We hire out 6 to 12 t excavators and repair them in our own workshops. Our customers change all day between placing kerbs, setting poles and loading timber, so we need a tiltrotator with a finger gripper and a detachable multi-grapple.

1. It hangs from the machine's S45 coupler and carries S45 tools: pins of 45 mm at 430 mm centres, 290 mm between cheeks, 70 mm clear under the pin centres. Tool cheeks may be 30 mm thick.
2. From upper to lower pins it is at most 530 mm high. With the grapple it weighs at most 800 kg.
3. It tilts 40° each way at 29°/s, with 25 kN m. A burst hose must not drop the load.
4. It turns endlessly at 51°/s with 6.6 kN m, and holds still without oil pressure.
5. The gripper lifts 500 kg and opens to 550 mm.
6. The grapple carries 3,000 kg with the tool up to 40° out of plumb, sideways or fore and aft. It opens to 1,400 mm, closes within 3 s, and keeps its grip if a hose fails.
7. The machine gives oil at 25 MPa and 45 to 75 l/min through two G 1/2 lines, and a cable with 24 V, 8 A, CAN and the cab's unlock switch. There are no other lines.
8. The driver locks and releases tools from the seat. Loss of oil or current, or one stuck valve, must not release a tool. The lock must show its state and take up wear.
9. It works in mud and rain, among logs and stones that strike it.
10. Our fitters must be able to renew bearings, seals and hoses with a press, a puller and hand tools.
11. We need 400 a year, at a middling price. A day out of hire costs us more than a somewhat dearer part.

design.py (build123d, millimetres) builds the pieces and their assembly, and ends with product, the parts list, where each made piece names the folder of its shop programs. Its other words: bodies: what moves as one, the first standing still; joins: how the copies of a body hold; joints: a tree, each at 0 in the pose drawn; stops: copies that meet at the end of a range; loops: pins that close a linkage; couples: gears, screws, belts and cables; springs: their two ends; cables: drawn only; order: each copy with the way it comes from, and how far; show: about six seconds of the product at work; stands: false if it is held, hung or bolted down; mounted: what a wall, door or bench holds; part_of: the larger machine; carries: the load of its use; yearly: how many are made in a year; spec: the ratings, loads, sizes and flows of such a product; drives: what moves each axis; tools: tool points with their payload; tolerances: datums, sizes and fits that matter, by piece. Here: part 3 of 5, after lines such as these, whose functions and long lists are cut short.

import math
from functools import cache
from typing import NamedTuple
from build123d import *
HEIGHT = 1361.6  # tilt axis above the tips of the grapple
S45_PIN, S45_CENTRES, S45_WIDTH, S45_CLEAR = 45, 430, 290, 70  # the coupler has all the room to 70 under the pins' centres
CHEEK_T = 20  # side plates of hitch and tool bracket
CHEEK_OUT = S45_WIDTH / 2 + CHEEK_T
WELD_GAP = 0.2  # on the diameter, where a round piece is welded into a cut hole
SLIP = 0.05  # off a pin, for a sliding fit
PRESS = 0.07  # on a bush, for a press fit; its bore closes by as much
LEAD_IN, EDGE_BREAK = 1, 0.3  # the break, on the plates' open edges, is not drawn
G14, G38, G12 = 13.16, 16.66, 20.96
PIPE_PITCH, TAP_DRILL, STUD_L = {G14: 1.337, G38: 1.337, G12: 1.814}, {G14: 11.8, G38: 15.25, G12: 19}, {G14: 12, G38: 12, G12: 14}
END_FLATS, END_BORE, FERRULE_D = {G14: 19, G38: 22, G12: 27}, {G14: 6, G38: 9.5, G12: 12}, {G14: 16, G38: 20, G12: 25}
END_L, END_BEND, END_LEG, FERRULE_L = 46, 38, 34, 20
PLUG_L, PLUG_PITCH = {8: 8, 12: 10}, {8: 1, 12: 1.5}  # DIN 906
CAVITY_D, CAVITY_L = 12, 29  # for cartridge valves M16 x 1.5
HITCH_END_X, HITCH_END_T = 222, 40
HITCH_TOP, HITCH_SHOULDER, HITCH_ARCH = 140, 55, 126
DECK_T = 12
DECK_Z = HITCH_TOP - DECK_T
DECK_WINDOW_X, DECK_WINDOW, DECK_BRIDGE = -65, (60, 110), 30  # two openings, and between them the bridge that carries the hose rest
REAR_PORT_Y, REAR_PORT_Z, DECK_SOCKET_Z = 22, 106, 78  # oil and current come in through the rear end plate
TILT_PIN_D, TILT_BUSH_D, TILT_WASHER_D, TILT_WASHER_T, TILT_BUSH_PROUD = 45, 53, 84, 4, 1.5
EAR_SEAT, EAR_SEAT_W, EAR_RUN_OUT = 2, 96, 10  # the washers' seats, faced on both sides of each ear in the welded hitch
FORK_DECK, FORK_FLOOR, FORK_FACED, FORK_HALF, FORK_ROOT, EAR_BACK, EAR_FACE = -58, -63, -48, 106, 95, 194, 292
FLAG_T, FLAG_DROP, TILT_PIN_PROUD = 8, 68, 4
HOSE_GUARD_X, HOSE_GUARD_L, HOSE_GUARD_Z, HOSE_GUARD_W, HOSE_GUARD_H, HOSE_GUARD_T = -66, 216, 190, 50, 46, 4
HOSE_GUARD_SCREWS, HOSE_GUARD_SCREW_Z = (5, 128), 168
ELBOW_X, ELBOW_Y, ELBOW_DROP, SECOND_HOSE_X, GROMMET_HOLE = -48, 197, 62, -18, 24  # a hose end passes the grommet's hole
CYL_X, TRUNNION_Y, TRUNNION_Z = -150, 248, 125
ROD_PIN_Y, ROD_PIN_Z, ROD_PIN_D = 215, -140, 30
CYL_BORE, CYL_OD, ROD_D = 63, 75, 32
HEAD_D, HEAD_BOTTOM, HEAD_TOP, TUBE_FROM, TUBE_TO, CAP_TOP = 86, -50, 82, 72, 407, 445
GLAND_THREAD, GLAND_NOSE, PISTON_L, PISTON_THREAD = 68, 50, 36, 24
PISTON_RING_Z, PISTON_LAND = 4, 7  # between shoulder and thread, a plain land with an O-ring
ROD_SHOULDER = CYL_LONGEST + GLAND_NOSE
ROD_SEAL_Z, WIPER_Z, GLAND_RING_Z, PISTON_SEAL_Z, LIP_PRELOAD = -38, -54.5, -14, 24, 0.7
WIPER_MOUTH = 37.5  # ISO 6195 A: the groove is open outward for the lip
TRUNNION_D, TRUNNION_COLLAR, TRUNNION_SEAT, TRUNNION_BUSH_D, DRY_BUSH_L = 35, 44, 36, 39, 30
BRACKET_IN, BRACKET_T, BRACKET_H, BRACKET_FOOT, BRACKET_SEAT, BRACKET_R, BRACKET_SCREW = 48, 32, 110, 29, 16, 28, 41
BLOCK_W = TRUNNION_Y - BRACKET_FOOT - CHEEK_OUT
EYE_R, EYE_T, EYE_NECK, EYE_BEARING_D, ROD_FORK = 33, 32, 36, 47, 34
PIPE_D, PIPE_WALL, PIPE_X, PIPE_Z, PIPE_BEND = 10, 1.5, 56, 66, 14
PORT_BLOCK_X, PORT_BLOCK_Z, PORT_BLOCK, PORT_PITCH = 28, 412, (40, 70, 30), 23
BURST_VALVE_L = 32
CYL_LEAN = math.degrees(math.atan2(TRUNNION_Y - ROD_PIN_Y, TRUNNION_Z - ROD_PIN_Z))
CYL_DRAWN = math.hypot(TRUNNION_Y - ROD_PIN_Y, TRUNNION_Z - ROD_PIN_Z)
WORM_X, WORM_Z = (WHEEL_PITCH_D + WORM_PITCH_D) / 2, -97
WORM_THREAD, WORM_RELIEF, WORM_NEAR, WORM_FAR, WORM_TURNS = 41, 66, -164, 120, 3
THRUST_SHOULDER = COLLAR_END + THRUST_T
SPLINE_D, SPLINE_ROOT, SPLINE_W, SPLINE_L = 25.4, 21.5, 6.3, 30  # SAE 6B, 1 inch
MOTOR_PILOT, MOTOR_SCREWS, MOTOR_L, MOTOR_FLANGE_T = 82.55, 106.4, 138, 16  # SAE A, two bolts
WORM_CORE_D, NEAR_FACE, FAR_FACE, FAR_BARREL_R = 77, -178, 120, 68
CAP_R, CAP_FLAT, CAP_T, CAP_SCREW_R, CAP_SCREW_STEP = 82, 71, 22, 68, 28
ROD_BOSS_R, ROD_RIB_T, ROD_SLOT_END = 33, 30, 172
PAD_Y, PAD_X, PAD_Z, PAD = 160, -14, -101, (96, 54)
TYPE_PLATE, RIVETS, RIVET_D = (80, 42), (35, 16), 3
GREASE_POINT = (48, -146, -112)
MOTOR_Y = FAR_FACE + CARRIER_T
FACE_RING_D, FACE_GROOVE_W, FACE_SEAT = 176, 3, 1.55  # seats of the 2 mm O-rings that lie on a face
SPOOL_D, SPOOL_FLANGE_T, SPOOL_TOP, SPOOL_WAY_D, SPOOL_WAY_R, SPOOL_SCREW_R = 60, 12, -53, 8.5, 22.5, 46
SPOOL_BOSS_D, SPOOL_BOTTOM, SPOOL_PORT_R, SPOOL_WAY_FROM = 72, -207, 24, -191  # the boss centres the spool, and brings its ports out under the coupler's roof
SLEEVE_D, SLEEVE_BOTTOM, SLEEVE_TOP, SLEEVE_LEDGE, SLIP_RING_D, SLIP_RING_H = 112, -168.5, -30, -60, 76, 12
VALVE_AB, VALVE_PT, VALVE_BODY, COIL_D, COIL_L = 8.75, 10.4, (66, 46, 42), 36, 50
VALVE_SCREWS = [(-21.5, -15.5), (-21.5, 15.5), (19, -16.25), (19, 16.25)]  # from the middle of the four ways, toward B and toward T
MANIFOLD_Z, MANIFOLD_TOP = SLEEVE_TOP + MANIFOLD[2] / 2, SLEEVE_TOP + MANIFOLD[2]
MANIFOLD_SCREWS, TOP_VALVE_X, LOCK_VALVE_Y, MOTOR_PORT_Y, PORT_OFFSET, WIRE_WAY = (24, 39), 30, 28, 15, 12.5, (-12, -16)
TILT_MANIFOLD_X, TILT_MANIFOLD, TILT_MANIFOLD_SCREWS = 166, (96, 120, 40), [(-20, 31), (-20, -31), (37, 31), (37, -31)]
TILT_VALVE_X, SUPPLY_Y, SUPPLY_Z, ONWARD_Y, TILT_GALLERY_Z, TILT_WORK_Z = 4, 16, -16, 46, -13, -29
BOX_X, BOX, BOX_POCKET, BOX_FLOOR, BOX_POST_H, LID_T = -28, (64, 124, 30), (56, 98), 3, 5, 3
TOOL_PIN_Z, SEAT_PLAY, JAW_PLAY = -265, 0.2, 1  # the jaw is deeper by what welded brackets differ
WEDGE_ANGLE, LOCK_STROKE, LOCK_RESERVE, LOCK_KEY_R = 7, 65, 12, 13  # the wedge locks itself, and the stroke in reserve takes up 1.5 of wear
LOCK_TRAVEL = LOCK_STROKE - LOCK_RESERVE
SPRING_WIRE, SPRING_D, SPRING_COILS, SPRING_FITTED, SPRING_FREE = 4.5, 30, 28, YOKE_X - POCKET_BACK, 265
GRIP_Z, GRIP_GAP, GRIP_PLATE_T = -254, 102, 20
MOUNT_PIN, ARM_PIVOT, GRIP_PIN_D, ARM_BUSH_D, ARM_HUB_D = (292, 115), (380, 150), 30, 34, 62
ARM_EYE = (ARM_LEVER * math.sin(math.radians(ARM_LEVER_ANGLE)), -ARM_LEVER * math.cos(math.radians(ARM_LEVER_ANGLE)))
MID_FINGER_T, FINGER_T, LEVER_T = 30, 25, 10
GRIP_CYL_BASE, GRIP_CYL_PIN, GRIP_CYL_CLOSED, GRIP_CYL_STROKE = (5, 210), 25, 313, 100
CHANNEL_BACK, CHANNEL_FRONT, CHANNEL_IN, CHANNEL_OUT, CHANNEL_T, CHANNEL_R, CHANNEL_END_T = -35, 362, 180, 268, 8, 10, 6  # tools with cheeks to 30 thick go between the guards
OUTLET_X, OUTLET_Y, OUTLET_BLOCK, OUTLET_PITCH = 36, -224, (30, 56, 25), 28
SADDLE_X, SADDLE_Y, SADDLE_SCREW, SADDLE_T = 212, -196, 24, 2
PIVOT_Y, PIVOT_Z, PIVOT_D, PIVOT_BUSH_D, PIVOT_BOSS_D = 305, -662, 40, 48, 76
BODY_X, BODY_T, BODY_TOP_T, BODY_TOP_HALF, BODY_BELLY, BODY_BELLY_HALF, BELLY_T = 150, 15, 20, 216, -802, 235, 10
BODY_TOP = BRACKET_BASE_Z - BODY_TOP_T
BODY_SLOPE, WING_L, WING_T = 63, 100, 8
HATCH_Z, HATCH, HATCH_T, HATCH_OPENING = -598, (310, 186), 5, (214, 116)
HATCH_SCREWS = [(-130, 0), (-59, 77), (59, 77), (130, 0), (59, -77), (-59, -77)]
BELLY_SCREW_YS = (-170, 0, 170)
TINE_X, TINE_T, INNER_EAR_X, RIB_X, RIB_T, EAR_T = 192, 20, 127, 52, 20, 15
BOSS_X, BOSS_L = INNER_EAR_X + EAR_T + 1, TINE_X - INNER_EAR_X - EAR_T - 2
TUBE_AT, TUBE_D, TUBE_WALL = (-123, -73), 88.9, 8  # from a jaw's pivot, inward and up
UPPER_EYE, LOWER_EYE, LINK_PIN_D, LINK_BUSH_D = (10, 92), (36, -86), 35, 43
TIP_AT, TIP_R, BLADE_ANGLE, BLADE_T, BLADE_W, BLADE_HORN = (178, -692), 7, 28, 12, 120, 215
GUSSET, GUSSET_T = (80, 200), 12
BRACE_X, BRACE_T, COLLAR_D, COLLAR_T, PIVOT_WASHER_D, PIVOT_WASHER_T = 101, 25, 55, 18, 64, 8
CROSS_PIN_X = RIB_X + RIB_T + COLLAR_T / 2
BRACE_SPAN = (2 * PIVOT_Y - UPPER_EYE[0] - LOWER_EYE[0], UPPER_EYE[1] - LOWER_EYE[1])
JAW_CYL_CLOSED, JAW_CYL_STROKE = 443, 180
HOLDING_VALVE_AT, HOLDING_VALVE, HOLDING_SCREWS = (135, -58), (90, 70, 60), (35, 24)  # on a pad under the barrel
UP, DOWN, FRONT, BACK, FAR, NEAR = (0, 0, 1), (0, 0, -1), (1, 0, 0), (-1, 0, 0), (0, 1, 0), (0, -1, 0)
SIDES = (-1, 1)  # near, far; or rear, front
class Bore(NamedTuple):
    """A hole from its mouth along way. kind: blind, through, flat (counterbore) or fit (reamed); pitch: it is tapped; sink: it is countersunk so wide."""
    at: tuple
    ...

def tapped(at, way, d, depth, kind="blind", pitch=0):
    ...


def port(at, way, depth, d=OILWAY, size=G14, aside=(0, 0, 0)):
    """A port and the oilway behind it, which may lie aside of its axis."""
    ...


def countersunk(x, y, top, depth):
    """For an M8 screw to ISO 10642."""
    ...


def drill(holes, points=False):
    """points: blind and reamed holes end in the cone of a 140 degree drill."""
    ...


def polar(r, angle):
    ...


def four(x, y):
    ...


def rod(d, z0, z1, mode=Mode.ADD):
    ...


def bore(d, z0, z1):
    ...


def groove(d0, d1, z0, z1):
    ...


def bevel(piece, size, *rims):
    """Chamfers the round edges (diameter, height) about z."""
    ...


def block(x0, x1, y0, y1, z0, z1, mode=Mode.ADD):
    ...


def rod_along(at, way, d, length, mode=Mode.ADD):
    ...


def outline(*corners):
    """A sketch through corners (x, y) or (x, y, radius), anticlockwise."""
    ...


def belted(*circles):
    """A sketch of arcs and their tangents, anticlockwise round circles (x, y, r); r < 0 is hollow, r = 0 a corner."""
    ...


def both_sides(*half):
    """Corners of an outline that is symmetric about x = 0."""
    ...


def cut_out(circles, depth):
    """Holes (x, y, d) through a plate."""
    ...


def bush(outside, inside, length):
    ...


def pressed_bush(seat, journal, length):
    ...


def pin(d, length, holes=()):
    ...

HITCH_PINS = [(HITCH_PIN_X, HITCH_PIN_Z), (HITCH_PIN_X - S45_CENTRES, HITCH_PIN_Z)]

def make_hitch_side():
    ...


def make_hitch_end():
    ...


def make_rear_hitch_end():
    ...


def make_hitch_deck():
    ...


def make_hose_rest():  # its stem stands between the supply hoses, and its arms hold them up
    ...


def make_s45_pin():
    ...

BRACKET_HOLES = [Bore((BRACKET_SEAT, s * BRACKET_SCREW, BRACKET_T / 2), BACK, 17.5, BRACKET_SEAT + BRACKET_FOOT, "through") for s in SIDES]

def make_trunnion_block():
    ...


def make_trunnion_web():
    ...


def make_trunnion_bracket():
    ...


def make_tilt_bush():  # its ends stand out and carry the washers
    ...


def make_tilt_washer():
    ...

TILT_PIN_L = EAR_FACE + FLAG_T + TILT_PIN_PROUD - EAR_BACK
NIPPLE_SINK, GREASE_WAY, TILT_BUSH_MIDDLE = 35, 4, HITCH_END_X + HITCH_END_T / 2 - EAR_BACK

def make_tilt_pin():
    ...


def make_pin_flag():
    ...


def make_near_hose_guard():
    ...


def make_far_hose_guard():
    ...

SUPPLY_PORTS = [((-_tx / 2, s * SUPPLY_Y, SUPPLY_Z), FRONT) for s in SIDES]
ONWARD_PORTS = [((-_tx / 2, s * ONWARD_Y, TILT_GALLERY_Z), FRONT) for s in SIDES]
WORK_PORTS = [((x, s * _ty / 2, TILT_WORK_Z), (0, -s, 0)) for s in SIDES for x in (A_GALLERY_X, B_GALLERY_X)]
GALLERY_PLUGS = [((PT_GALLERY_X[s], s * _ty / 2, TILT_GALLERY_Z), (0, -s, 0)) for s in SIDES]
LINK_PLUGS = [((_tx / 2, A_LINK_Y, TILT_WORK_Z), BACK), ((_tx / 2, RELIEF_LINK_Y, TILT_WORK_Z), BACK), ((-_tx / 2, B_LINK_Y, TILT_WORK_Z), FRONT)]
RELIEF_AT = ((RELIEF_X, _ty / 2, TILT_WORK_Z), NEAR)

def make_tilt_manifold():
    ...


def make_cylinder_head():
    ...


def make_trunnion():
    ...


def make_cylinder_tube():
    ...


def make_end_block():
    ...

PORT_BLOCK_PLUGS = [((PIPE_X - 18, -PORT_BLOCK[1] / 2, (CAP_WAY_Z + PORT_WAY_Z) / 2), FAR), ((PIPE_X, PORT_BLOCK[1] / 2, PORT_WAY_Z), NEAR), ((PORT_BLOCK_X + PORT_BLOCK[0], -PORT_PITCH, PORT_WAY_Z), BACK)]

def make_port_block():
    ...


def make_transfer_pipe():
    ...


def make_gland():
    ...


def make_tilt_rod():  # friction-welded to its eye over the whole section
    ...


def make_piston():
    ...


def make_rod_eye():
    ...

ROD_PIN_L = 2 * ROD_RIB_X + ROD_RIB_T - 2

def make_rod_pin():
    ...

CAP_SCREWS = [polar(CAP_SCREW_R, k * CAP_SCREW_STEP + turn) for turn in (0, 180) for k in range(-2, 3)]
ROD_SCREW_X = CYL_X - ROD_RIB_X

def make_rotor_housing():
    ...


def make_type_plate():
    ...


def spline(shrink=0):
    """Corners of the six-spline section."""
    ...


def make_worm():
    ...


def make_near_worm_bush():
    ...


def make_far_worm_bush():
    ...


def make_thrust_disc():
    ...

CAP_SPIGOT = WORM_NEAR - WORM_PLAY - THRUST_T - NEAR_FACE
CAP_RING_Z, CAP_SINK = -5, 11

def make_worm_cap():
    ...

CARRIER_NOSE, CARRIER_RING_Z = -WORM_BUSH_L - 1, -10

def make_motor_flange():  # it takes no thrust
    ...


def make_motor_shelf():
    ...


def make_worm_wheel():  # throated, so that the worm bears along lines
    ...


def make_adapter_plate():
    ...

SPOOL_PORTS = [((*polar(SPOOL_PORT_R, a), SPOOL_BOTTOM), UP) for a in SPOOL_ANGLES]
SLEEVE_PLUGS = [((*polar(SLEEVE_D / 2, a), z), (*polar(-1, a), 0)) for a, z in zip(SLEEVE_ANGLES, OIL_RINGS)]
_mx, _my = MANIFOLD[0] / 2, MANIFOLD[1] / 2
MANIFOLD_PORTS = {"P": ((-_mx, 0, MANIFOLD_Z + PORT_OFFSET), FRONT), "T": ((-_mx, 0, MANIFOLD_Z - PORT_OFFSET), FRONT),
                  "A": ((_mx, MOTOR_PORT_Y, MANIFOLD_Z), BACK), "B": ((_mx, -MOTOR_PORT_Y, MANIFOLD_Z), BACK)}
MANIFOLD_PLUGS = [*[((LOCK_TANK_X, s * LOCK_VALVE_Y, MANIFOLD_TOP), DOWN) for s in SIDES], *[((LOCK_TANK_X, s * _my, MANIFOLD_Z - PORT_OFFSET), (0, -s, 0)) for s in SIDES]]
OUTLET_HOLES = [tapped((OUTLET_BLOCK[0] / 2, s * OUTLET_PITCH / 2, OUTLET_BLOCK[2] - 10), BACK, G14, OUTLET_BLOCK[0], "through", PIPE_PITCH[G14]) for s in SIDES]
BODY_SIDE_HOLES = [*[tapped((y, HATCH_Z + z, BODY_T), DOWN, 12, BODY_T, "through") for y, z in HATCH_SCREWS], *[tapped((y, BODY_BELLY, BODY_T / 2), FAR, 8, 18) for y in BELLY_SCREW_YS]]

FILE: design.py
def make_body_side():
    run, drop = polar(140, BODY_SLOPE)
    with BuildPart() as piece:
        extrude(outline(*both_sides((BODY_BELLY_HALF, BODY_BELLY, 15), (366, -696, 70), (350, -610, 40), (352, -560, 8), (BODY_TOP_HALF + run, BODY_TOP - drop, 30), (BODY_TOP_HALF, BODY_TOP))), BODY_T)
        with BuildSketch():
            with Locations((0, HATCH_Z)):
                SlotOverall(*HATCH_OPENING)
        extrude(amount=BODY_T, mode=Mode.SUBTRACT)
        cut_out([(s * PIVOT_Y, PIVOT_Z, PIVOT_BOSS_D + WELD_GAP) for s in SIDES], BODY_T)
        drill(BODY_SIDE_HOLES)
    return piece.part


def make_body_wing():
    with BuildPart() as piece:
        extrude(outline((0, 0), (112, 0), (56, WING_L, 12), (0, WING_L)), WING_T)
    return piece.part


def make_hatch():
    with BuildPart() as piece:
        with BuildSketch():
            SlotOverall(*HATCH)
        extrude(amount=HATCH_T)
        cut_out([(*p, 13.5) for p in HATCH_SCREWS], HATCH_T)
    return piece.part


BELLY_SCREWS = [(s * (BODY_X + BODY_T / 2), y) for s in SIDES for y in BELLY_SCREW_YS]
BELLY_HOLES = [countersunk(x, y, BELLY_T, BELLY_T) for x, y in BELLY_SCREWS]


def make_belly_plate():
    with BuildPart() as piece:
        with BuildSketch():
            RectangleRounded(2 * (BODY_X + BODY_T + 6), 2 * (BODY_BELLY_HALF - 25), 10)
        extrude(amount=BELLY_T)
        drill(BELLY_HOLES)
    return piece.part


PIVOT_NIPPLE = (PIVOT_BOSS_D / 2, 0, BOSS_L - 13)
PIVOT_BOSS_HOLES = [tapped(PIVOT_NIPPLE, BACK, 10, 8, pitch=1), Bore(PIVOT_NIPPLE, BACK, GREASE_WAY, (PIVOT_BOSS_D - PIVOT_BUSH_D) / 2 + 1, "through")]
PIVOT_BUSH_HOLES = [Bore(((PIVOT_BUSH_D + PRESS) / 2, *PIVOT_NIPPLE[1:]), BACK, GREASE_WAY, (PIVOT_BUSH_D - PIVOT_D) / 2 + 1, "through")]


def make_pivot_boss():
    with BuildPart() as piece:
        add(bush(PIVOT_BOSS_D, PIVOT_BUSH_D, BOSS_L))
        drill(PIVOT_BOSS_HOLES)
    return piece.part


def make_pivot_bush():
    with BuildPart() as piece:
        add(pressed_bush(PIVOT_BUSH_D, PIVOT_D, BOSS_L))
        drill(PIVOT_BUSH_HOLES)
    return piece.part


PIVOT_PIN_L = TINE_X + TINE_T - INNER_EAR_X
PIVOT_PIN_HOLES = [tapped((0, 0, 0), UP, 16, 22), tapped((0, 0, PIVOT_PIN_L), DOWN, 16, 22)]


def make_pivot_pin():
    return pin(PIVOT_D - SLIP, PIVOT_PIN_L, PIVOT_PIN_HOLES)


def make_pivot_washer():
    with BuildPart() as piece:
        rod(PIVOT_WASHER_D, 0, PIVOT_WASHER_T)
        bore(17, 0, PIVOT_WASHER_T)
        bevel(piece, 2, (PIVOT_WASHER_D, PIVOT_WASHER_T))
    return piece.part


def make_tine():
    with BuildPart() as piece:
        extrude(belted((0, 17, 40), (-128, -40, 38), (240, -275, 412), (*TIP_AT, TIP_R), (310, -355, -342), (120, -260, -131), (55, -68, 68), (112, -32, 35)), TINE_T)
        extrude(belted((30, -78, 31), (6, -128, 9)), TINE_T, mode=Mode.SUBTRACT)  # window
        bore(PIVOT_D, 0, TINE_T)
    return piece.part


def make_cross_tube():
    with BuildPart() as piece:
        rod(TUBE_D, -TINE_X, TINE_X)
        bore(TUBE_D - 2 * TUBE_WALL, -TINE_X, TINE_X)
    return piece.part


def saddled(circles, eyes, first, last, thickness=EAR_T):
    """A plate that stands on the cross tube between two angles."""
    foot = lambda angle: (*(c + p for c, p in zip(TUBE_AT, polar(TUBE_D / 2, angle))), 0)
    with BuildPart() as piece:
        extrude(belted(foot(first), foot(last), *circles), thickness)
        cut_out([(*TUBE_AT, TUBE_D), *eyes], thickness)
    return piece.part


def make_lever_rib():  # it hooks round under the tube, for a seam of 240 degrees
    hook = (TUBE_AT[0] - 6, TUBE_AT[1] - 48, 16)
    return saddled([hook, (*LOWER_EYE, 38), (*UPPER_EYE, 42), (60, -75, 196)], [(*UPPER_EYE, LINK_PIN_D), (*LOWER_EYE, LINK_PIN_D)], 118, -122, RIB_T)


def make_low_ear():
    return saddled([(*LOWER_EYE, 38), (0, 0, 46)], [(0, 0, PIVOT_D), (*LOWER_EYE, LINK_PIN_D)], 98, -62)


def make_high_ear():
    return saddled([(0, 0, 46), (*UPPER_EYE, 42)], [(0, 0, PIVOT_D), (*UPPER_EYE, LINK_PIN_D)], 98, -40)


def make_tine_gusset():
    with BuildPart() as piece:
        extrude(outline((0, 0), (GUSSET[0], 0), (GUSSET[0], 12), (10, GUSSET[1]), (0, GUSSET[1])), GUSSET_T)
    return piece.part


BLADE_BEVEL, BLADE_LAND = 25, 4


def tip_blade_blank():
    with BuildPart() as piece:
        extrude(outline(*both_sides((TINE_X, 0), (TINE_X, BLADE_HORN), (TINE_X - 8, BLADE_HORN), (TINE_X - 62, BLADE_W, 50))), BLADE_T)
    return piece.part


def make_tip_blade():
    run = (BLADE_T - BLADE_LAND) / math.tan(math.radians(BLADE_BEVEL))
    with BuildPart() as piece:
        add(tip_blade_blank())
        extrude(Plane.YZ * outline((0, BLADE_LAND), (run, BLADE_T), (0, BLADE_T)), TINE_X, both=True, mode=Mode.SUBTRACT)
    return piece.part


BRACE_L, BRACE_EYE_R = math.hypot(*BRACE_SPAN), 35
BRACE_NIPPLES = [((x, BRACE_EYE_R, BRACE_T / 2), NEAR) for x in (0, BRACE_L)]
BRACE_HOLES = [h for mouth in BRACE_NIPPLES for h in (tapped(*mouth, 10, 8, pitch=1), Bore(*mouth, GREASE_WAY, BRACE_EYE_R - LINK_BUSH_D / 2 + 1, "through"))]
BRACE_BUSH_HOLES = [Bore((0, (LINK_BUSH_D + PRESS) / 2, BRACE_T / 2), NEAR, GREASE_WAY, (LINK_BUSH_D - LINK_PIN_D) / 2 + 1, "through")]


def make_brace():
    with BuildPart() as piece:
        extrude(belted((0, 0, BRACE_EYE_R), (70, -82, -60), (BRACE_L - 70, -82, -60), (BRACE_L, 0, BRACE_EYE_R), (BRACE_L - 70, 82, -60), (70, 82, -60)), BRACE_T)
        cut_out([(0, 0, LINK_BUSH_D), (BRACE_L, 0, LINK_BUSH_D)], BRACE_T)
        drill(BRACE_HOLES)
    return piece.part


def brace_bush_blank():
    collar, inside = CROSS_PIN_X + COLLAR_T / 2 + 0.5 - BRACE_X, LINK_PIN_D + SLIP + PRESS
    with BuildPart() as piece:
        rod(LINK_BUSH_D + PRESS, 0, BRACE_T)
        rod(LINK_BUSH_D + 5, collar, 0)
        bore(inside, collar, BRACE_T)
        bevel(piece, 0.5, (LINK_BUSH_D + PRESS, BRACE_T), (inside, BRACE_T), (inside, collar))
    return piece.part


def make_brace_bush():
    with BuildPart() as piece:
        add(brace_bush_blank())
        drill(BRACE_BUSH_HOLES)
    return piece.part


LINK_PIN_L, LEVER_PIN_L = 2 * (INNER_EAR_X + EAR_T), CROSS_PIN_X + 13 + RIB_X + RIB_T
LEVER_HEAD_D, LEVER_HEAD_T = 60, 6


def cross_holes(length):
    return [Bore((LINK_PIN_D / 2, 0, length / 2 + s * CROSS_PIN_X), BACK, 8, LINK_PIN_D, "through") for s in SIDES]


COLLAR_HOLES = [Bore((0, COLLAR_D / 2, COLLAR_T / 2), NEAR, 8, COLLAR_D, "through")]


def make_pin_collar():
    with BuildPart() as piece:
        add(bush(COLLAR_D, LINK_PIN_D, COLLAR_T))
        drill(COLLAR_HOLES)
    return piece.part


def make_link_pin():
    return pin(LINK_PIN_D - SLIP, LINK_PIN_L, cross_holes(LINK_PIN_L))


LEVER_PIN_HOLES = [Bore((LINK_PIN_D / 2, 0, -CROSS_PIN_X - RIB_X - RIB_T), BACK, 8, LINK_PIN_D, "through")]


def lever_pin_blank():
    with BuildPart() as piece:
        rod(LEVER_HEAD_D, 0, LEVER_HEAD_T)
        rod(LINK_PIN_D - SLIP, -LEVER_PIN_L, 0)
        bevel(piece, LEAD_IN, (LEVER_HEAD_D, LEVER_HEAD_T), (LINK_PIN_D - SLIP, -LEVER_PIN_L))
    return piece.part


def make_lever_pin():
    with BuildPart() as piece:
        add(lever_pin_blank())
        drill(LEVER_PIN_HOLES)
    return piece.part


# ---------------------------------------------------------------- bought parts
CAP_HEAD = {3: (5.5, 2.5), 5: (8.5, 4), 8: (13, 6), 10: (16, 8), 12: (18, 10), 16: (24, 14)}
HEX_HEAD = {8: (13, 5.3), 10: (16, 6.4), 12: (18, 7.5), 16: (24, 10)}


def hexagon(flats, z0, z1, mode=Mode.ADD):
    with BuildSketch(Plane.XY.offset(z0)) as flat:
        RegularPolygon(flats / 2, 6, major_radius=False)
    extrude(flat.sketch, z1 - z0, mode=mode)


@cache
def cap_screw(d, length):
    head, key = CAP_HEAD[d]
    with BuildPart() as piece:
        rod(head, 0, d)
        rod(d, -length, 0)
        bevel(piece, d / 12, (head, d))
        hexagon(key, 0.45 * d, d, Mode.SUBTRACT)
    return piece.part


@cache
def hex_screw(d, length):
    with BuildPart() as piece:
        hexagon(HEX_HEAD[d][0], 0, HEX_HEAD[d][1])
        rod(d, -length, 0)
    return piece.part


@cache
def button_screw(d, length):
    with BuildPart() as piece:
        revolve(Plane.XZ * outline((0, 0), (0.875 * d, 0), (0.875 * d, 0.55 * d, 0.45 * d), (0, 0.55 * d)), Axis.Z)
        rod(d, -length, 0)
        hexagon(2 * d / 3, 0.2 * d, d, Mode.SUBTRACT)
    return piece.part


@cache
def sunk_screw(d, length):
    with BuildPart() as piece:
        revolve(Plane.XZ * outline((0, 0), (0, -1.12 * d), (1.12 * d, 0)), Axis.Z)
        rod(d, -length, 0)
        hexagon(5 * d / 8, -0.4 * d, 0, Mode.SUBTRACT)
    return piece.part


def make_rivet():
    with BuildPart() as piece:
        revolve(Plane.XZ * outline((0, 0), (2.6, 0), (2.6, 1.8, 1.7), (0, 1.8)), Axis.Z)
        rod(RIVET_D, -6, 0)
    return piece.part


@cache
def set_screw(d, length):
    with BuildPart() as piece:
        rod(d, -length, 0)
        hexagon(d / 2, -0.39 * length, 0, Mode.SUBTRACT)
    return piece.part


def make_thin_nut():
    with BuildPart() as piece:
        hexagon(24, 0, 8)
        bore(16, 0, 8)
    return piece.part


@cache
def o_ring(inside, cord):
    with BuildPart() as piece:
        Torus((inside + cord) / 2, cord / 2)
    return piece.part


@cache
def ring(inside, outside, height, lip=0):
    """A seal or a plain ring; lip: the width of the hollow between its lips."""
    with BuildPart() as piece:
        rod(outside, 0, height)
        bore(inside, 0, height)
        if lip:
            groove((inside + outside) / 2 - lip, (inside + outside) / 2 + lip, height / 2, height)
    return piece.part


def make_wiper():
    inside = ROD_D - 2 * LIP_PRELOAD
    with BuildPart() as piece:
        revolve(Plane.XZ * outline((inside / 2, -3), (ROD_D / 2 + 0.5, -3), (WIPER_MOUTH / 2 - 0.5, 0), (ROD_D / 2 + 4, 0), (ROD_D / 2 + 4, 4.8), (inside / 2, 4.8)), Axis.Z)
    return piece.part


@cache
def circlip(groove_d, thickness, width, lug, hole, wide, gap):
    """DIN 471, sprung into its groove."""
    inner, across = groove_d / 2, gap / 2 + wide / 2
    with BuildPart() as piece:
        with BuildSketch() as flat:
            with Locations((0, 0.2 * width)):
                Circle(inner + 0.8 * width)
            with Locations((-across, -0.6 * inner), (across, -0.6 * inner)):
                Rectangle(wide, inner + lug, align=(Align.CENTER, Align.MAX))
            Circle(inner + lug, mode=Mode.INTERSECT)
            Circle(inner, mode=Mode.SUBTRACT)
            Rectangle(gap, inner + 2 * lug, align=(Align.CENTER, Align.MAX), mode=Mode.SUBTRACT)
            fillet(flat.vertices(), 0.15 * width)
            down = math.sqrt((inner + lug - hole) ** 2 - across**2)
            with Locations((-across, -down), (across, -down)):
                Circle(hole / 2, mode=Mode.SUBTRACT)  # for the pliers
        extrude(amount=thickness)
    return piece.part


def make_rod_bearing():
    with BuildPart() as piece:
        rod(EYE_BEARING_D, -9, 9)
        rod(37, 0.2 - ROD_FORK / 2, ROD_FORK / 2 - 0.2)
        bore(ROD_PIN_D, -ROD_FORK, ROD_FORK)
    return piece.part


END_KINDS = {"Hose fitting": (G14, 0), "Hose elbow": (G14, 90), "Line fitting": (G38, 0), "Line bend": (G38, 45), "Line elbow": (G38, 90), "Supply fitting": (G12, 0)}


def end_tip(angle, more=0):
    """Where the hose leaves an end that is bent by angle toward x, or a point straight on."""
    reach = (END_LEG if angle else END_L - END_BEND) + more
    return Vector(0, 0, END_BEND) + Vector(0, 0, reach).rotate(Axis.Y, angle)


@cache
def hose_end(kind):
    """An adapter, and the crimped end that a swivel nut draws onto it."""
    size, angle = END_KINDS[kind]
    start, tip = (0, 0, -STUD_L[size]), end_tip(angle)
    with BuildPart() as piece:
        rod(size, -STUD_L[size], 12)
        hexagon(END_FLATS[size], 0, 8)
        hexagon(END_FLATS[size], 12, 25)
        rod_along(tip, end_tip(angle, -1) - tip, FERRULE_D[size], FERRULE_L)
        with BuildLine() as path:
            FilletPolyline(start, (0, 0, END_BEND), tip, radius=11) if angle else Line(start, tip)
        for d, mode in ((END_BORE[size] + 4, Mode.ADD), (END_BORE[size], Mode.SUBTRACT)):
            with BuildSketch(Plane(start)):
                Circle(d / 2)
            sweep(path=path.wire(), mode=mode)
    return piece.part


def make_burst_valve():
    with BuildPart() as piece:
        rod(G14, -STUD_L[G14], 0)
        hexagon(END_FLATS[G14], 0, BURST_VALVE_L)
        drill(port((0, 0, BURST_VALVE_L), DOWN, BURST_VALVE_L + STUD_L[G14]))
    return piece.part


def make_bulkhead_elbow():
    with BuildPart() as piece:
        rod(16, -HOSE_GUARD_T, 22)
        hexagon(21, -HOSE_GUARD_T - 9, -HOSE_GUARD_T)
        rod(15, -ELBOW_DROP, -HOSE_GUARD_T)
        hexagon(19, -44, -26)
        with Locations((0, 0, -ELBOW_DROP)):
            Sphere(10)
        rod_along((0, 0, -ELBOW_DROP), FRONT, 15, 30)
        rod_along((26, 0, -ELBOW_DROP), FRONT, 21, 54)
    return piece.part


def make_hose_grommet():
    with BuildPart() as piece:
        rod(GROMMET_HOLE + 5, 0, 2)
        rod(GROMMET_HOLE + 0.5, -HOSE_GUARD_T - 2, 0)
        bore(11.5, -HOSE_GUARD_T - 2, 2)
    return piece.part


def make_cable_grommet():
    with BuildPart() as piece:
        rod(11, 0, 1.5)
        rod(8.5, -BOX_FLOOR, 0)
        bore(4, -BOX_FLOOR, 1.5)
    return piece.part


def make_hose_saddle():
    reach, half, rise, t = SADDLE_SCREW + 9, 13, 11, SADDLE_T
    with BuildPart() as piece:
        extrude(Plane.XZ * outline(*both_sides((0, rise), (half, rise, 3), (half, 0), (reach, 0), (reach, t), (half + t, t), (half + t, rise + t, 3 + t))), 8, both=True)
        cut_out([(s * SADDLE_SCREW, 0, 9) for s in SIDES], t)
    return piece.part


TEE_L = 21


def make_hose_tee():  # crimped into its three hoses, which carry it
    with BuildPart() as piece:
        Box(13, 14, 13)
        for way in (NEAR, FAR, BACK):
            rod_along((0, 0, 0), way, 12, TEE_L)
    return piece.part


COUPLING_L = 100


def make_quick_coupling():
    with BuildPart() as piece:
        rod(G14, -STUD_L[G14], 0)
        hexagon(19, 0, 12)
        rod(18, 0, COUPLING_L - 10)
        for z0, z1 in ((16, 30), (34, 48)):
            rod(21, z0, z1)
        hexagon(19, 54, 66)
        hexagon(19, 72, 82)
        with Locations((0, 0, COUPLING_L - 10)):
            Sphere(10.5)
    return piece.part


def make_dust_cap():
    with BuildPart() as piece:
        rod(32, -34, -8)
        rod(14, -48, 0)
        bevel(piece, 4, (32, -34), (32, -8))
    return piece.part


def make_hose_tag():
    with BuildPart() as piece:
        with BuildSketch(Plane.XZ.offset(11)):
            with Locations(Rot(0, 0, 26) * Pos(0, -54)):
                RectangleRounded(22, 80, 4)
            with Locations(Rot(0, 0, 26) * Pos(0, -8)):
                Rectangle(3, 18)
        extrude(amount=1)
        rod_along((-2, 0, 0), FRONT, 23.5, 4)  # the tie, round a hose fitting
        rod_along((-2, 0, 0), FRONT, 21, 4, Mode.SUBTRACT)
    return piece.part


def make_grease_nipple():
    with BuildPart() as piece:
        rod(10, -5.5, 0)
        bevel(piece, 0.6, (10, -5.5))
        with BuildSketch():
            RegularPolygon(5.5, 6, major_radius=False, rotation=30)
        extrude(amount=3)
        revolve(Plane.XZ * outline((0, 3), (3, 3), (2.45, 4.4), (2.45, 5.8), (3.25, 6.8), (3.25, 7.9), (1.6, 10.5), (0, 10.5)), Axis.Z)
        bore(2, 10, 11)
        with Locations((0, 0, 9.6)):
            Sphere(0.9)  # the ball that closes it
        bore(2.5, -5.5, 3)
    return piece.part


GREASE_END_L, GREASE_OUTLET = 36, (18, 0, 22)


def make_grease_line_end():
    with BuildPart() as piece:
        rod(10, -5.5, 0)
        hexagon(12, 0, 7)
        rod(9, 0, GREASE_END_L)
        hexagon(11, 16, 25)
        bore(2.5, -5.5, GREASE_END_L)
    return piece.part


def make_grease_point():  # the grease goes in at its nipple and out at its side, to the near rod pin
    with BuildPart() as piece:
        rod(10, -5.5, 0)
        hexagon(12, 0, 28)
        rod_along(GREASE_OUTLET, BACK, 9, GREASE_OUTLET[0])
        add(Pos(0, 0, 28) * make_grease_nipple())
    return piece.part


def make_oil_plug():
    with BuildPart() as piece:
        rod(16, -12, 0)
        rod(21, 0, 3)
        hexagon(8, -4, 3, Mode.SUBTRACT)
    return piece.part


def make_bleed_plug():
    with BuildPart() as piece:
        rod(16, -10, 0)
        hexagon(22, 0, 7)
    return piece.part


SENSOR_L = 55


def make_sensor():
    with BuildPart() as piece:
        rod(12, 0, SENSOR_L)
    return piece.part


def make_sensor_nut():
    with BuildPart() as piece:
        hexagon(17, 0, 4)
        bore(12, 0, 4)
    return piece.part


SOCKET_L = 12


def make_socket():
    with BuildPart() as piece:
        rod(16, -5, 0)
        hexagon(18, 0, 4)
        rod(14, 0, SOCKET_L)
        bore(8, 5, SOCKET_L)
    return piece.part


def make_deck_socket():
    with BuildPart() as piece:
        rod(16, -12, 0)
        hexagon(22, 0, 5)
        rod(18, 0, 16)
        bore(12, 6, 16)
    return piece.part


VALVE_SINK = 5.5
PLUG_AT = (VALVE_BODY[0] / 2 + COIL_L / 2, COIL_D / 2 + 4, VALVE_BODY[2] / 2)


@cache
def valve(plugs):
    """x points to B and y to T; plugs: the side to which the coils' sockets are turned."""
    length, width, height = VALVE_BODY
    with BuildPart() as piece:
        block(-length / 2, length / 2, -width / 2, width / 2, 0, height)
        for s in SIDES:
            rod_along((s * length / 2, 0, height / 2), (s, 0, 0), COIL_D, COIL_L)
            rod_along((s * length / 2, 0, height / 2), (s, 0, 0), 26, COIL_L + 9)
            rod_along((s * PLUG_AT[0], 0, height / 2), (0, plugs, 0), 12, PLUG_AT[1])
        drill([h for x, y in VALVE_SCREWS for h in (Bore((x, y, 0), UP, 5.5, height), Bore((x, y, height), DOWN, 9.5, VALVE_SINK))])
    return piece.part


def cartridge():
    rod(16, -8.5, 0)
    rod(CAVITY_D - SLIP, 1 - CAVITY_L, 0)
    hexagon(22, 0, 8)


def make_lock_valve():
    with BuildPart() as piece:
        cartridge()
        rod(30, 8, 46)
        rod(18, 0, 52)
    return piece.part


def make_relief_valve():
    with BuildPart() as piece:
        cartridge()
        rod(19, 8, 32)
        hexagon(13, 32, 42)
    return piece.part


def make_slip_ring_stator():
    with BuildPart() as piece:
        rod(SLIP_RING_D - SLIP, -SLIP_RING_H, 0)
        bore(SLIP_RING_D - 8, -6, 0)
        rod(30, -20, -6)
        bore(14.2, -20, -9)
    return piece.part


def make_slip_ring_rotor():
    with BuildPart() as piece:
        rod(14, SPOOL_TOP - SLEEVE_TOP, -9.2)
        rod(10 - SLIP, SPOOL_TOP - SLEEVE_TOP - 10, -9.2)
    return piece.part


MOTOR_PORTS = [(-50, 10, z) for z in (36, 66)]

def make_motor_case():
    with BuildPart() as piece:
        rod(96, MOTOR_FLANGE_T, MOTOR_L)
        bevel(piece, 4, (96, MOTOR_L))
        for z in (88, 112):
            groove(94, 97, z, z + 1.5)
        block(-50, -30, -8, 28, 20, 82)
        block(-60, 60, -43, 43, 0, MOTOR_L, Mode.INTERSECT)
        extrude(belted((0, -MOTOR_SCREWS / 2, 13), (0, 0, 46), (0, MOTOR_SCREWS / 2, 13), (0, 0, 46)), MOTOR_FLANGE_T)
        rod(MOTOR_PILOT, -6, 0)
        bore(SPLINE_D + 0.1, -6, 60)
        bore(60.2, 30, 60)
        drill([Bore((0, s * MOTOR_SCREWS / 2, 0), UP, 13.5, MOTOR_FLANGE_T) for s in SIDES] + [Bore(p, FRONT, G38, STUD_L[G38] + 2) for p in MOTOR_PORTS])
    return piece.part


def make_motor_shaft():
    end = WORM_FAR - MOTOR_Y
    with BuildPart() as piece:
        rod(SPLINE_D, end + 2, 59.8)
        rod(60, 30.2, 59.8)
        extrude(Plane.XY.offset(end - SPLINE_L + 2) * outline(*spline(0.05)), SPLINE_L)
    return piece.part


def barrel(bore_d, rod_d, outside, start, stroke, piston, end):
    """A cylinder's barrel along x; the piston runs from start."""
    rod_along((start - 18, 0, 0), FRONT, outside, end - start + 18)
    rod_along((start, 0, 0), FRONT, bore_d, stroke + piston, Mode.SUBTRACT)
    rod_along((start, 0, 0), FRONT, rod_d + 0.1, end - start, Mode.SUBTRACT)


def piston_rod(bore_d, rod_d, back, piston, neck):
    """A rod along x, from its piston at -back to -neck."""
    rod_along((-back, 0, 0), FRONT, bore_d - 0.1, piston)
    rod_along((-back, 0, 0), FRONT, rod_d, back - neck)


GRIP_CYL_PORTS, GRIP_CYL_VALVE, LOCK_CYL_PORT, LOCK_SWITCH = (52, 76), 37, (65, 40, 50), (104, 0, 25)
LOCK_CYL_L = SPRING_FITTED - LOCK_TRAVEL
HOLDING_TAPS = [(HOLDING_VALVE_AT[0] + x, HOLDING_VALVE_AT[1], z) for x, z in four(*HOLDING_SCREWS)]


def make_gripper_barrel():
    half = GRIP_GAP / 2 - CHANNEL_T - 0.5
    with BuildPart() as piece:
        rod(44, -half, half)
        block(0, 26, -16, 16, -20, 20)
        block(34, 94, 0, GRIP_CYL_VALVE, -36, 36)  # its load-holding valve
        barrel(50, 30, 60, 42, GRIP_CYL_STROKE, 36, 250)
        bore(GRIP_CYL_PIN + 0.1, -half, half)
    return piece.part


def make_gripper_rod():
    half = MID_FINGER_T / 2 - 0.5
    with BuildPart() as piece:
        rod(50, -half, half)
        piston_rod(50, 30, GRIP_CYL_CLOSED - 42, 36, 40)
        block(-40, 0, -15, 15, -half, half)
        bore(GRIP_CYL_PIN + 0.1, -half, half)
    return piece.part


def make_grapple_barrel():
    (x, y), (length, width, _) = HOLDING_VALVE_AT, HOLDING_VALVE
    with BuildPart() as piece:
        rod(70, 1 - RIB_X, RIB_X - 1)
        block(0, 45, -25, 25, -30, 30)
        block(x - length / 2, x + length / 2, y, 0, -width / 2, width / 2)  # the valve's pad, drilled to the cap side
        rod_along((x + length / 2, -47, -24), FRONT, 12, 140)  # and piped to the rod side
        block(312, 330, -54, 0, -31, -17)
        barrel(80, 45, 95, 60, JAW_CYL_STROKE, 45, 375)
        rod_along((0, 0, 0), FAR, 16, 42)  # grease point
        bore(LINK_PIN_D + 0.1, -RIB_X, RIB_X)
        drill([Bore(p, FAR, 8, 21) for p in HOLDING_TAPS])
    return piece.part


def make_grapple_rod():
    with BuildPart() as piece:
        rod(70, 1 - RIB_X, RIB_X - 1)
        piston_rod(80, 45, JAW_CYL_CLOSED - 60, 45, 22)
        rod_along((0, 0, 0), FAR, 16, 42)  # grease point
        bore(LINK_PIN_D + 0.1, -RIB_X, RIB_X)
    return piece.part


def make_lock_barrel():
    x, y, z = LOCK_CYL_PORT
    with BuildPart() as piece:
        rod_along((0, 0, 0), FRONT, 42, 10)
        block(x - 15, x + 15, -20, 20, 0, z + 12)  # its reducing valve and pilot check valve
        rod_along((x, -y, z), FAR, 14, 2 * y)
        block(LOCK_SWITCH[0] - 20, LOCK_SWITCH[0], -5, 5, 0, LOCK_SWITCH[2] + 4)  # its switch, which is made only while the wedges bear on a pin
        barrel(32, 20, 42, 24, LOCK_STROKE, 22, 140)
        drill([Bore((0, 0, 0), FRONT, 12, 19)])
    return piece.part


def make_lock_piston_rod():
    with BuildPart() as piece:
        piston_rod(32, 20, LOCK_CYL_L - 24, 22, 0)
        drill([Bore((0, 0, 0), BACK, 12, 24)])
    return piece.part


ACCUMULATOR_PORT, HOLDING_PORTS = (HOLDING_VALVE[0] / 2, 0, 46), [(s * 15, HOLDING_VALVE[1] / 2, HOLDING_VALVE[2] / 2) for s in SIDES]


def make_holding_valve():
    x, y, z = HOLDING_VALVE
    with BuildPart() as piece:
        block(-x / 2, x / 2, -y / 2, y / 2, 0, z)
        cut_out([(*p, 9) for p in four(*HOLDING_SCREWS)], z)
        drill([Bore(ACCUMULATOR_PORT, BACK, 18, 14), *[Bore(p, NEAR, G38, STUD_L[G38] + 2) for p in HOLDING_PORTS]])
    return piece.part


def make_accumulator():
    with BuildPart() as piece:
        revolve(Plane.XZ * outline((0, 16), (53, 16, 42), (53, 150, 42), (0, 150)), Axis.Z)
        hexagon(32, 0, 18)
        rod(18, -12, 0)
        rod(26, 140, 162)
    return piece.part


# ---------------------------------------------------------------- places
def spot(x, y, z):
    return [x, y, z + HEIGHT]


def frame(point, way=UP, across=None):
    """A piece's z along way; its x along the product's x, or along y if way is x."""
    return Plane(point, x_dir=across or (FAR if abs(way[0]) > 0.99 else FRONT if abs(way[0]) < 0.01 else UP), z_dir=way).location


def at(x, y, z, way=UP, across=None):
    return frame(spot(x, y, z), way, across)


def out_of(point, way, across=None):
    """For what is screwed into a hole that goes in along way."""
    return frame(point, tuple(-v for v in way), across)


def where(place, *point):
    return list((place * Pos(*point)).position)


def heading(place, way):
    return list((place * Pos(*way)).position - place.position)


def across_plates(side, inner, thickness):
    """Where a plate begins whose inner face lies inner from the middle."""
    return inner if side > 0 else -inner - thickness


AXIS = at(0, 0, 0)
HITCH_ENDS = [at(s * HITCH_END_X, 0, 0, (s, 0, 0), (0, s, 0)) for s in SIDES]
BARRELS = [at(CYL_X, s * TRUNNION_Y, TRUNNION_Z) * Rot(-s * CYL_LEAN, 0, 0) for s in SIDES]
RODS = [b * Pos(0, 0, -CYL_DRAWN) for b in BARRELS]
BRACKETS = [at(CYL_X + e * BRACKET_IN, s * TRUNNION_Y, TRUNNION_Z, (e, 0, 0), (0, s, 0)) for s in SIDES for e in SIDES]
WORM = at(WORM_X, 0, WORM_Z, FAR)
CAP = at(WORM_X, NEAR_FACE, WORM_Z, NEAR)
MOTOR = WORM * Pos(0, 0, MOTOR_Y)
TILT_BLOCK = at(TILT_MANIFOLD_X, 0, DECK_Z)
VALVES = {"Tilt valve-1": TILT_BLOCK * frame((TILT_VALVE_X, 0, -TILT_MANIFOLD[2]), DOWN, FAR), "Rotation valve-1": at(TOP_VALVE_X, 0, MANIFOLD_TOP, UP, NEAR),
          "Valve-1": at(0, -_my, MANIFOLD_Z, NEAR, BACK), "Valve-2": at(0, _my, MANIFOLD_Z, FAR, FRONT)}
VALVE_PLUGS = {name: 1 if name == "Rotation valve-1" else -1 for name in VALVES}
CONTROLLER = at(BOX_X, 0, MANIFOLD_TOP)
GRIP_SIDES = [at(0, 0, GRIP_Z), at(0, 0, GRIP_Z) * Rot(180, 0, 0)]
ARMS = [g * Pos(ARM_PIVOT[0], -ARM_PIVOT[1], 0) for g in GRIP_SIDES]
GRIP_REACH = (ARM_PIVOT[0] + ARM_EYE[0] - GRIP_CYL_BASE[0], GRIP_CYL_BASE[1] - ARM_PIVOT[1] + ARM_EYE[1])
GRIP_BARRELS = [g * Pos(GRIP_CYL_BASE[0], -GRIP_CYL_BASE[1], 0) * Rot(0, 0, math.degrees(math.atan2(GRIP_REACH[1], GRIP_REACH[0]))) for g in GRIP_SIDES]
GRIP_RODS = [b * Pos(math.hypot(*GRIP_REACH), 0, 0) for b in GRIP_BARRELS]
OUTLET = at(OUTLET_X, OUTLET_Y, GRIP_Z + GRIP_GAP / 2)
JAWS = [at(0, -PIVOT_Y, PIVOT_Z, FRONT, FAR), at(0, PIVOT_Y, PIVOT_Z, BACK, NEAR)]
BLADE = Pos(*TIP_AT) * Rot(0, 0, -BLADE_ANGLE) * Pos(TIP_R - 2, 1 - TIP_R) * frame((0, 0, 0), FAR, DOWN)
LOWER_PIN, NEAR_PIN, FAR_PIN = JAWS[0] * Pos(*LOWER_EYE), JAWS[0] * Pos(*UPPER_EYE), JAWS[1] * Pos(*UPPER_EYE)
BRACES = [LOWER_PIN * Rot(0, 0, math.degrees(math.atan2(BRACE_SPAN[1], BRACE_SPAN[0]))) * Pos(0, 0, across_plates(s, BRACE_X, BRACE_T)) for s in SIDES]
JAW_CYL_DRAWN = 2 * (PIVOT_Y - UPPER_EYE[0])
BOSSES = [at(s * BOSS_X, e * PIVOT_Y, PIVOT_Z, (s, 0, 0), (0, e, 0)) for e in SIDES for s in SIDES]
COLLAR_AT = [p * Pos(0, 0, s * CROSS_PIN_X) for p, sides in ((LOWER_PIN, SIDES), (NEAR_PIN, SIDES[:1]), (FAR_PIN, SIDES)) for s in sides]
ROD_PIN_ENDS = [at(CYL_X + ROD_PIN_L / 2, s * ROD_PIN_Y, ROD_PIN_Z, FRONT) for s in SIDES]
NIPPLES = [ROD_PIN_ENDS[1], *[at(s * (EAR_BACK + TILT_PIN_L - NIPPLE_SINK), 0, 0, (s, 0, 0)) for s in SIDES], *[b * frame(PIVOT_NIPPLE, FRONT) for b in BOSSES],
           *[b * out_of(*mouth) for b in BRACES for mouth in BRACE_NIPPLES]]
GREASE = at(*GREASE_POINT, NEAR, (-1, 0, -1))
HOLDING = NEAR_PIN * frame((*HOLDING_VALVE_AT, 0), NEAR)
BURST_VALVES = [b * frame((PIPE_X, s * PORT_PITCH, PORT_BLOCK_Z), DOWN) for b in BARRELS for s in SIDES]
SPOOL_LEGS = (0, 0, 290, 300, 120, 250)  # where the elbows under the spool point
ENDS = {  # the hose ends in each block
    "rear plate": [("Supply fitting", at(-HITCH_END_X, s * REAR_PORT_Y, REAR_PORT_Z, FRONT)) for s in SIDES],
    "supply": [("Supply fitting", TILT_BLOCK * out_of(*mouth)) for mouth in SUPPLY_PORTS], "onward": [("Line fitting", TILT_BLOCK * out_of(*mouth)) for mouth in ONWARD_PORTS],
    "tilt": [("Hose fitting", TILT_BLOCK * out_of(*mouth)) for mouth in WORK_PORTS],
    **{f"{side} barrel": [("Hose fitting", v * Pos(0, 0, BURST_VALVE_L)) for v in valves] for side, valves in (("near", BURST_VALVES[:2]), ("far", BURST_VALVES[2:]))},
    "main": [(kind, AXIS * out_of(*MANIFOLD_PORTS[name], way)) for name, kind, way in (("T", "Line fitting", FAR), ("P", "Line bend", (0, *polar(1, 60))), ("A", "Line elbow", FAR), ("B", "Line bend", FAR))],
    "motor": [("Line elbow", MOTOR * out_of(p, FRONT, NEAR)) for p in MOTOR_PORTS],
    "spool": [("Hose elbow", AXIS * out_of(*mouth, (*polar(1, leg), 0))) for mouth, leg in zip(SPOOL_PORTS, SPOOL_LEGS)],
    "outlet": [("Hose fitting", OUTLET * out_of(h.at, h.way)) for h in OUTLET_HOLES],
    "grapple": [("Line elbow", HOLDING * out_of(p, NEAR, DOWN)) for p in HOLDING_PORTS]}
COUPLINGS = [OUTLET * frame((-OUTLET_BLOCK[0] / 2, *h.at[1:]), BACK) for h in OUTLET_HOLES]
TEES = [at(x, mouth[0][1], SPOOL_BOTTOM - END_BEND - drop) for mouth, x, drop in zip(SPOOL_PORTS, (98, 118), (0, 14))]
DUST_CAP = at(34, -288, -318)


def wing(s, e):
    """On the sloping edge of side plate s, at end e of the body."""
    down = (0, e * math.cos(math.radians(BODY_SLOPE)), -math.sin(math.radians(BODY_SLOPE)))
    normal = Vector(-s, 0, 0).cross(Vector(down))
    return at(s * (BODY_X + BODY_T), e * BODY_TOP_HALF, BODY_TOP, tuple(normal), (-s, 0, 0)) * Pos(0, 0, -WING_T * (normal.Z < 0))


def gusset(jaw, s):
    return jaw * frame((TUBE_AT[0] + s * GUSSET_T / 2, TUBE_AT[1] - TUBE_D / 2, s * TINE_X), (-s, 0, 0), (0, 0, -s))


def copies(make, places):
    piece = make() if callable(make) else make
    return [place * piece for place in places]


def hose_ends(kind):
    return copies(hose_end(kind), [place for ends in ENDS.values() for name, place in ends if name == kind])


if __name__ == "__main__":
    assembly = Compound(children=[
        *copies(make_hitch_side, [at(0, -across_plates(-s, S45_WIDTH / 2, CHEEK_T), 0, NEAR) for s in SIDES]),  # Hitch side
        HITCH_ENDS[0] * make_rear_hitch_end(),  # Rear hitch end-1
        HITCH_ENDS[1] * make_hitch_end(),  # Hitch end-1
        at(0, 0, DECK_Z) * make_hitch_deck(),  # Hitch deck-1
        at(DECK_WINDOW_X, 0, DECK_Z) * make_hose_rest(),  # Hose rest-1
        at(DECK_WINDOW_X, 0, HITCH_TOP) * sunk_screw(8, 25),  # Hose rest screw-1
        *copies(make_s45_pin, [at(x, -CHEEK_OUT, z, FAR) for x, z in [*HITCH_PINS, *[(s * S45_CENTRES / 2, TOOL_PIN_Z) for s in SIDES]]]),  # S45 pin
        *copies(make_trunnion_block, [b * Pos(-BRACKET_FOOT - BLOCK_W, 0, 0) for b in BRACKETS]),  # Trunnion block
        *copies(make_trunnion_web, [at(CYL_X, s * CHEEK_OUT, TRUNNION_Z, (0, s, 0)) for s in SIDES]),  # Trunnion web
        *copies(make_trunnion_bracket, BRACKETS),  # Trunnion bracket
        *copies(bush(TRUNNION_BUSH_D, TRUNNION_D, DRY_BUSH_L), [b * Pos(0, 0, (BRACKET_T - DRY_BUSH_L) / 2) for b in BRACKETS]),  # Trunnion bush
        *copies(cap_screw(16, 70), [b * out_of(h.at, h.way) for b in BRACKETS for h in BRACKET_HOLES]),  # Bracket screw
        *copies(make_tilt_bush, [end * Pos(0, 0, -TILT_BUSH_PROUD) for end in HITCH_ENDS]),  # Tilt bush
        *copies(make_tilt_washer, [end * Pos(0, 0, z) for end in HITCH_ENDS for z in (EAR_SEAT - TILT_WASHER_T, HITCH_END_T - EAR_SEAT)]),  # Tilt washer
        *copies(make_tilt_pin, [at(s * EAR_BACK, 0, 0, (s, 0, 0)) for s in SIDES]),  # Tilt pin
        *copies(make_pin_flag, [at(s * EAR_FACE, 0, 0, (s, 0, 0), (0, s, 0)) for s in SIDES]),  # Pin flag
        *copies(hex_screw(12, 25), [at(s * (EAR_FACE + FLAG_T), 0, -FLAG_DROP, (s, 0, 0)) for s in SIDES]),  # Flag screw
        at(HOSE_GUARD_X, -CHEEK_OUT, HOSE_GUARD_Z) * make_near_hose_guard(),  # Near hose guard-1
        at(HOSE_GUARD_X, CHEEK_OUT, HOSE_GUARD_Z) * make_far_hose_guard(),  # Far hose guard-1
        *copies(hex_screw(10, 20), [at(x, s * (CHEEK_OUT + HOSE_GUARD_T), HOSE_GUARD_SCREW_Z, (0, s, 0)) for s in SIDES for x in HOSE_GUARD_SCREWS]),  # Hose guard screw
        *copies(make_bulkhead_elbow, [at(ELBOW_X, s * ELBOW_Y, HOSE_GUARD_Z) for s in SIDES]),  # Bulkhead elbow
        *copies(make_hose_grommet, [at(SECOND_HOSE_X, s * ELBOW_Y, HOSE_GUARD_Z) for s in SIDES]),  # Hose grommet
        at(ELBOW_X + 29, -ELBOW_Y, HOSE_GUARD_Z - ELBOW_DROP) * make_hose_tag(),  # Hose tag-1
        HITCH_ENDS[0] * Pos(0, DECK_SOCKET_Z, HITCH_END_T) * make_deck_socket(),  # Deck socket-1
        *copies(make_thin_nut, [at(ELBOW_X, s * ELBOW_Y, HOSE_GUARD_Z) for s in SIDES]),  # Bulkhead nut
        TILT_BLOCK * make_tilt_manifold(),  # Tilt manifold-1
        *copies(sunk_screw(8, 25), [TILT_BLOCK * Pos(x, y, DECK_T) for x, y in TILT_MANIFOLD_SCREWS]),  # Tilt manifold screw
        *copies(set_screw(12, PLUG_L[12]), [TILT_BLOCK * out_of(*mouth) for mouth in GALLERY_PLUGS]),  # Gallery plug
        *copies(set_screw(8, PLUG_L[8]), [TILT_BLOCK * out_of(*mouth) for mouth in LINK_PLUGS]),  # Link plug
        TILT_BLOCK * out_of(*RELIEF_AT) * make_relief_valve(),  # Relief valve-1
        VALVES["Tilt valve-1"] * valve(-1),  # Tilt valve-1
        VALVES["Rotation valve-1"] * valve(1),  # Rotation valve-1
        *copies(valve(-1), [VALVES["Valve-1"], VALVES["Valve-2"]]),  # Valve
        *copies(cap_screw(5, 45), [v * Pos(x, y, VALVE_BODY[2] - VALVE_SINK) for v in VALVES.values() for x, y in VALVE_SCREWS]),  # Valve screw
        *hose_ends("Hose fitting"),  # Hose fitting
        *hose_ends("Hose elbow"),  # Hose elbow
        *hose_ends("Line fitting"),  # Line fitting
        *hose_ends("Line bend"),  # Line bend
        *hose_ends("Line elbow"),  # Line elbow
        *hose_ends("Supply fitting"),  # Supply fitting

        *copies(make_cylinder_head, BARRELS),  # Cylinder head
        *copies(make_trunnion, [b * frame((0, 0, 0), (s, 0, 0)) for b in BARRELS for s in SIDES]),  # Trunnion
        *copies(make_cylinder_tube, BARRELS),  # Tilt cylinder tube
        *copies(make_end_block, BARRELS),  # End block
        *copies(make_port_block, BARRELS),  # Port block
        *copies(make_transfer_pipe, BARRELS),  # Transfer pipe
        *copies(set_screw(6, 5), [*[b * out_of(*p) for b in BARRELS for p in PORT_BLOCK_PLUGS], *[AXIS * out_of(*p) * Pos(0, 0, -0.5) for p in SLEEVE_PLUGS], *[AXIS * out_of(*p) for p in MANIFOLD_PLUGS]]),  # Oilway plug
        *copies(make_burst_valve, BURST_VALVES),  # Hose burst valve
        *copies(make_bleed_plug, [b * Pos(0, 0, CAP_TOP) for b in BARRELS]),  # Bleed plug
        *copies(make_gland, BARRELS),  # Gland
        *copies(o_ring(58, 3), [b * Pos(0, 0, GLAND_RING_Z) for b in BARRELS]),  # O-ring 58
        *copies(ring(ROD_D - 2 * LIP_PRELOAD, ROD_D + 8, 4.5), [b * Pos(0, 0, ROD_SEAL_Z) for b in BARRELS]),  # Rod seal
        *copies(make_wiper, [b * Pos(0, 0, WIPER_Z) for b in BARRELS]),  # Wiper
        *copies(make_tilt_rod, RODS),  # Tilt cylinder rod
        *copies(o_ring(21, 2), [r * Pos(0, 0, ROD_SHOULDER + PISTON_RING_Z) for r in RODS]),  # Piston O-ring
        *copies(set_screw(6, 10), [r * Pos(0, PISTON_THREAD / 2, ROD_SHOULDER + PISTON_L - 1) for r in RODS]),  # Piston screw
        *copies(make_piston, [r * Pos(0, 0, ROD_SHOULDER) for r in RODS]),  # Piston
        *copies(ring(CYL_BORE - 10, CYL_BORE + 2 * LIP_PRELOAD, 7.8), [r * Pos(0, 0, ROD_SHOULDER + PISTON_SEAL_Z) for r in RODS]),  # Piston seal
        *copies(make_rod_eye, [r * frame((-EYE_T / 2, 0, 0), FRONT) for r in RODS]),  # Rod eye
        *copies(make_rod_bearing, [r * frame((0, 0, 0), FRONT) for r in RODS]),  # Rod bearing
        *copies(make_rod_pin, [at(CYL_X - ROD_PIN_L / 2, s * ROD_PIN_Y, ROD_PIN_Z, FRONT, (0, 0, -s)) for s in SIDES]),  # Rod pin
        *copies(set_screw(10, 25), [at(ROD_SCREW_X, s * (ROD_PIN_Y + ROD_BOSS_R), ROD_PIN_Z, (0, s, 0)) for s in SIDES]),  # Rod pin screw
        *copies(make_grease_nipple, NIPPLES),  # Grease nipple
        ROD_PIN_ENDS[0] * make_grease_line_end(),  # Grease line end-1
        GREASE * make_grease_point(),  # Grease point-1

        AXIS * make_rotor_housing(),  # Rotor housing-1
        at(PAD_X, -PAD_Y, PAD_Z, NEAR) * make_type_plate(),  # Type plate-1
        *copies(make_rivet, [at(PAD_X + x, -PAD_Y - 1, PAD_Z + z, NEAR) for x, z in four(*RIVETS)]),  # Plate rivet
        WORM * make_worm(),  # Worm-1
        WORM * frame((0, 0, THRUST_SHOULDER), UP, FAR) * make_near_worm_bush(),  # Near worm bush-1
        WORM * Pos(0, 0, FAR_FACE + CARRIER_NOSE + 0.5) * make_far_worm_bush(),  # Far worm bush-1
        *copies(make_thrust_disc, [WORM * Pos(0, 0, NEAR_FACE + CAP_SPIGOT), WORM * frame((0, 0, THRUST_SHOULDER), DOWN)]),  # Thrust disc
        CAP * make_worm_cap(),  # Worm cap-1
        *copies(cap_screw(10, 25), [CAP * Pos(x, y, CAP_T - CAP_SINK) for x, y in CAP_SCREWS]),  # Cap screw
        CAP * Pos(0, 0, CAP_RING_Z) * o_ring(91, 3),  # Cap O-ring-1
        WORM * Pos(0, 0, FAR_FACE + CARRIER_RING_Z) * o_ring(77, 3),  # O-ring 77-1
        WORM * Pos(0, 0, FAR_FACE) * make_motor_flange(),  # Motor flange-1
        WORM * Pos(0, 0, FAR_FACE + 4) * make_motor_shelf(),  # Motor shelf-1
        MOTOR * Pos(0, 0, -FACE_SEAT / 2) * o_ring(82.5, 2),  # Motor O-ring-1
        MOTOR * make_motor_case(),  # Motor case-1
        MOTOR * make_motor_shaft(),  # Motor shaft-1
        *copies(cap_screw(12, 50), [MOTOR * Pos(0, s * MOTOR_SCREWS / 2, MOTOR_FLANGE_T) for s in SIDES]),  # Motor screw
        AXIS * make_worm_wheel(),  # Worm wheel-1
        AXIS * make_adapter_plate(),  # Adapter plate-1
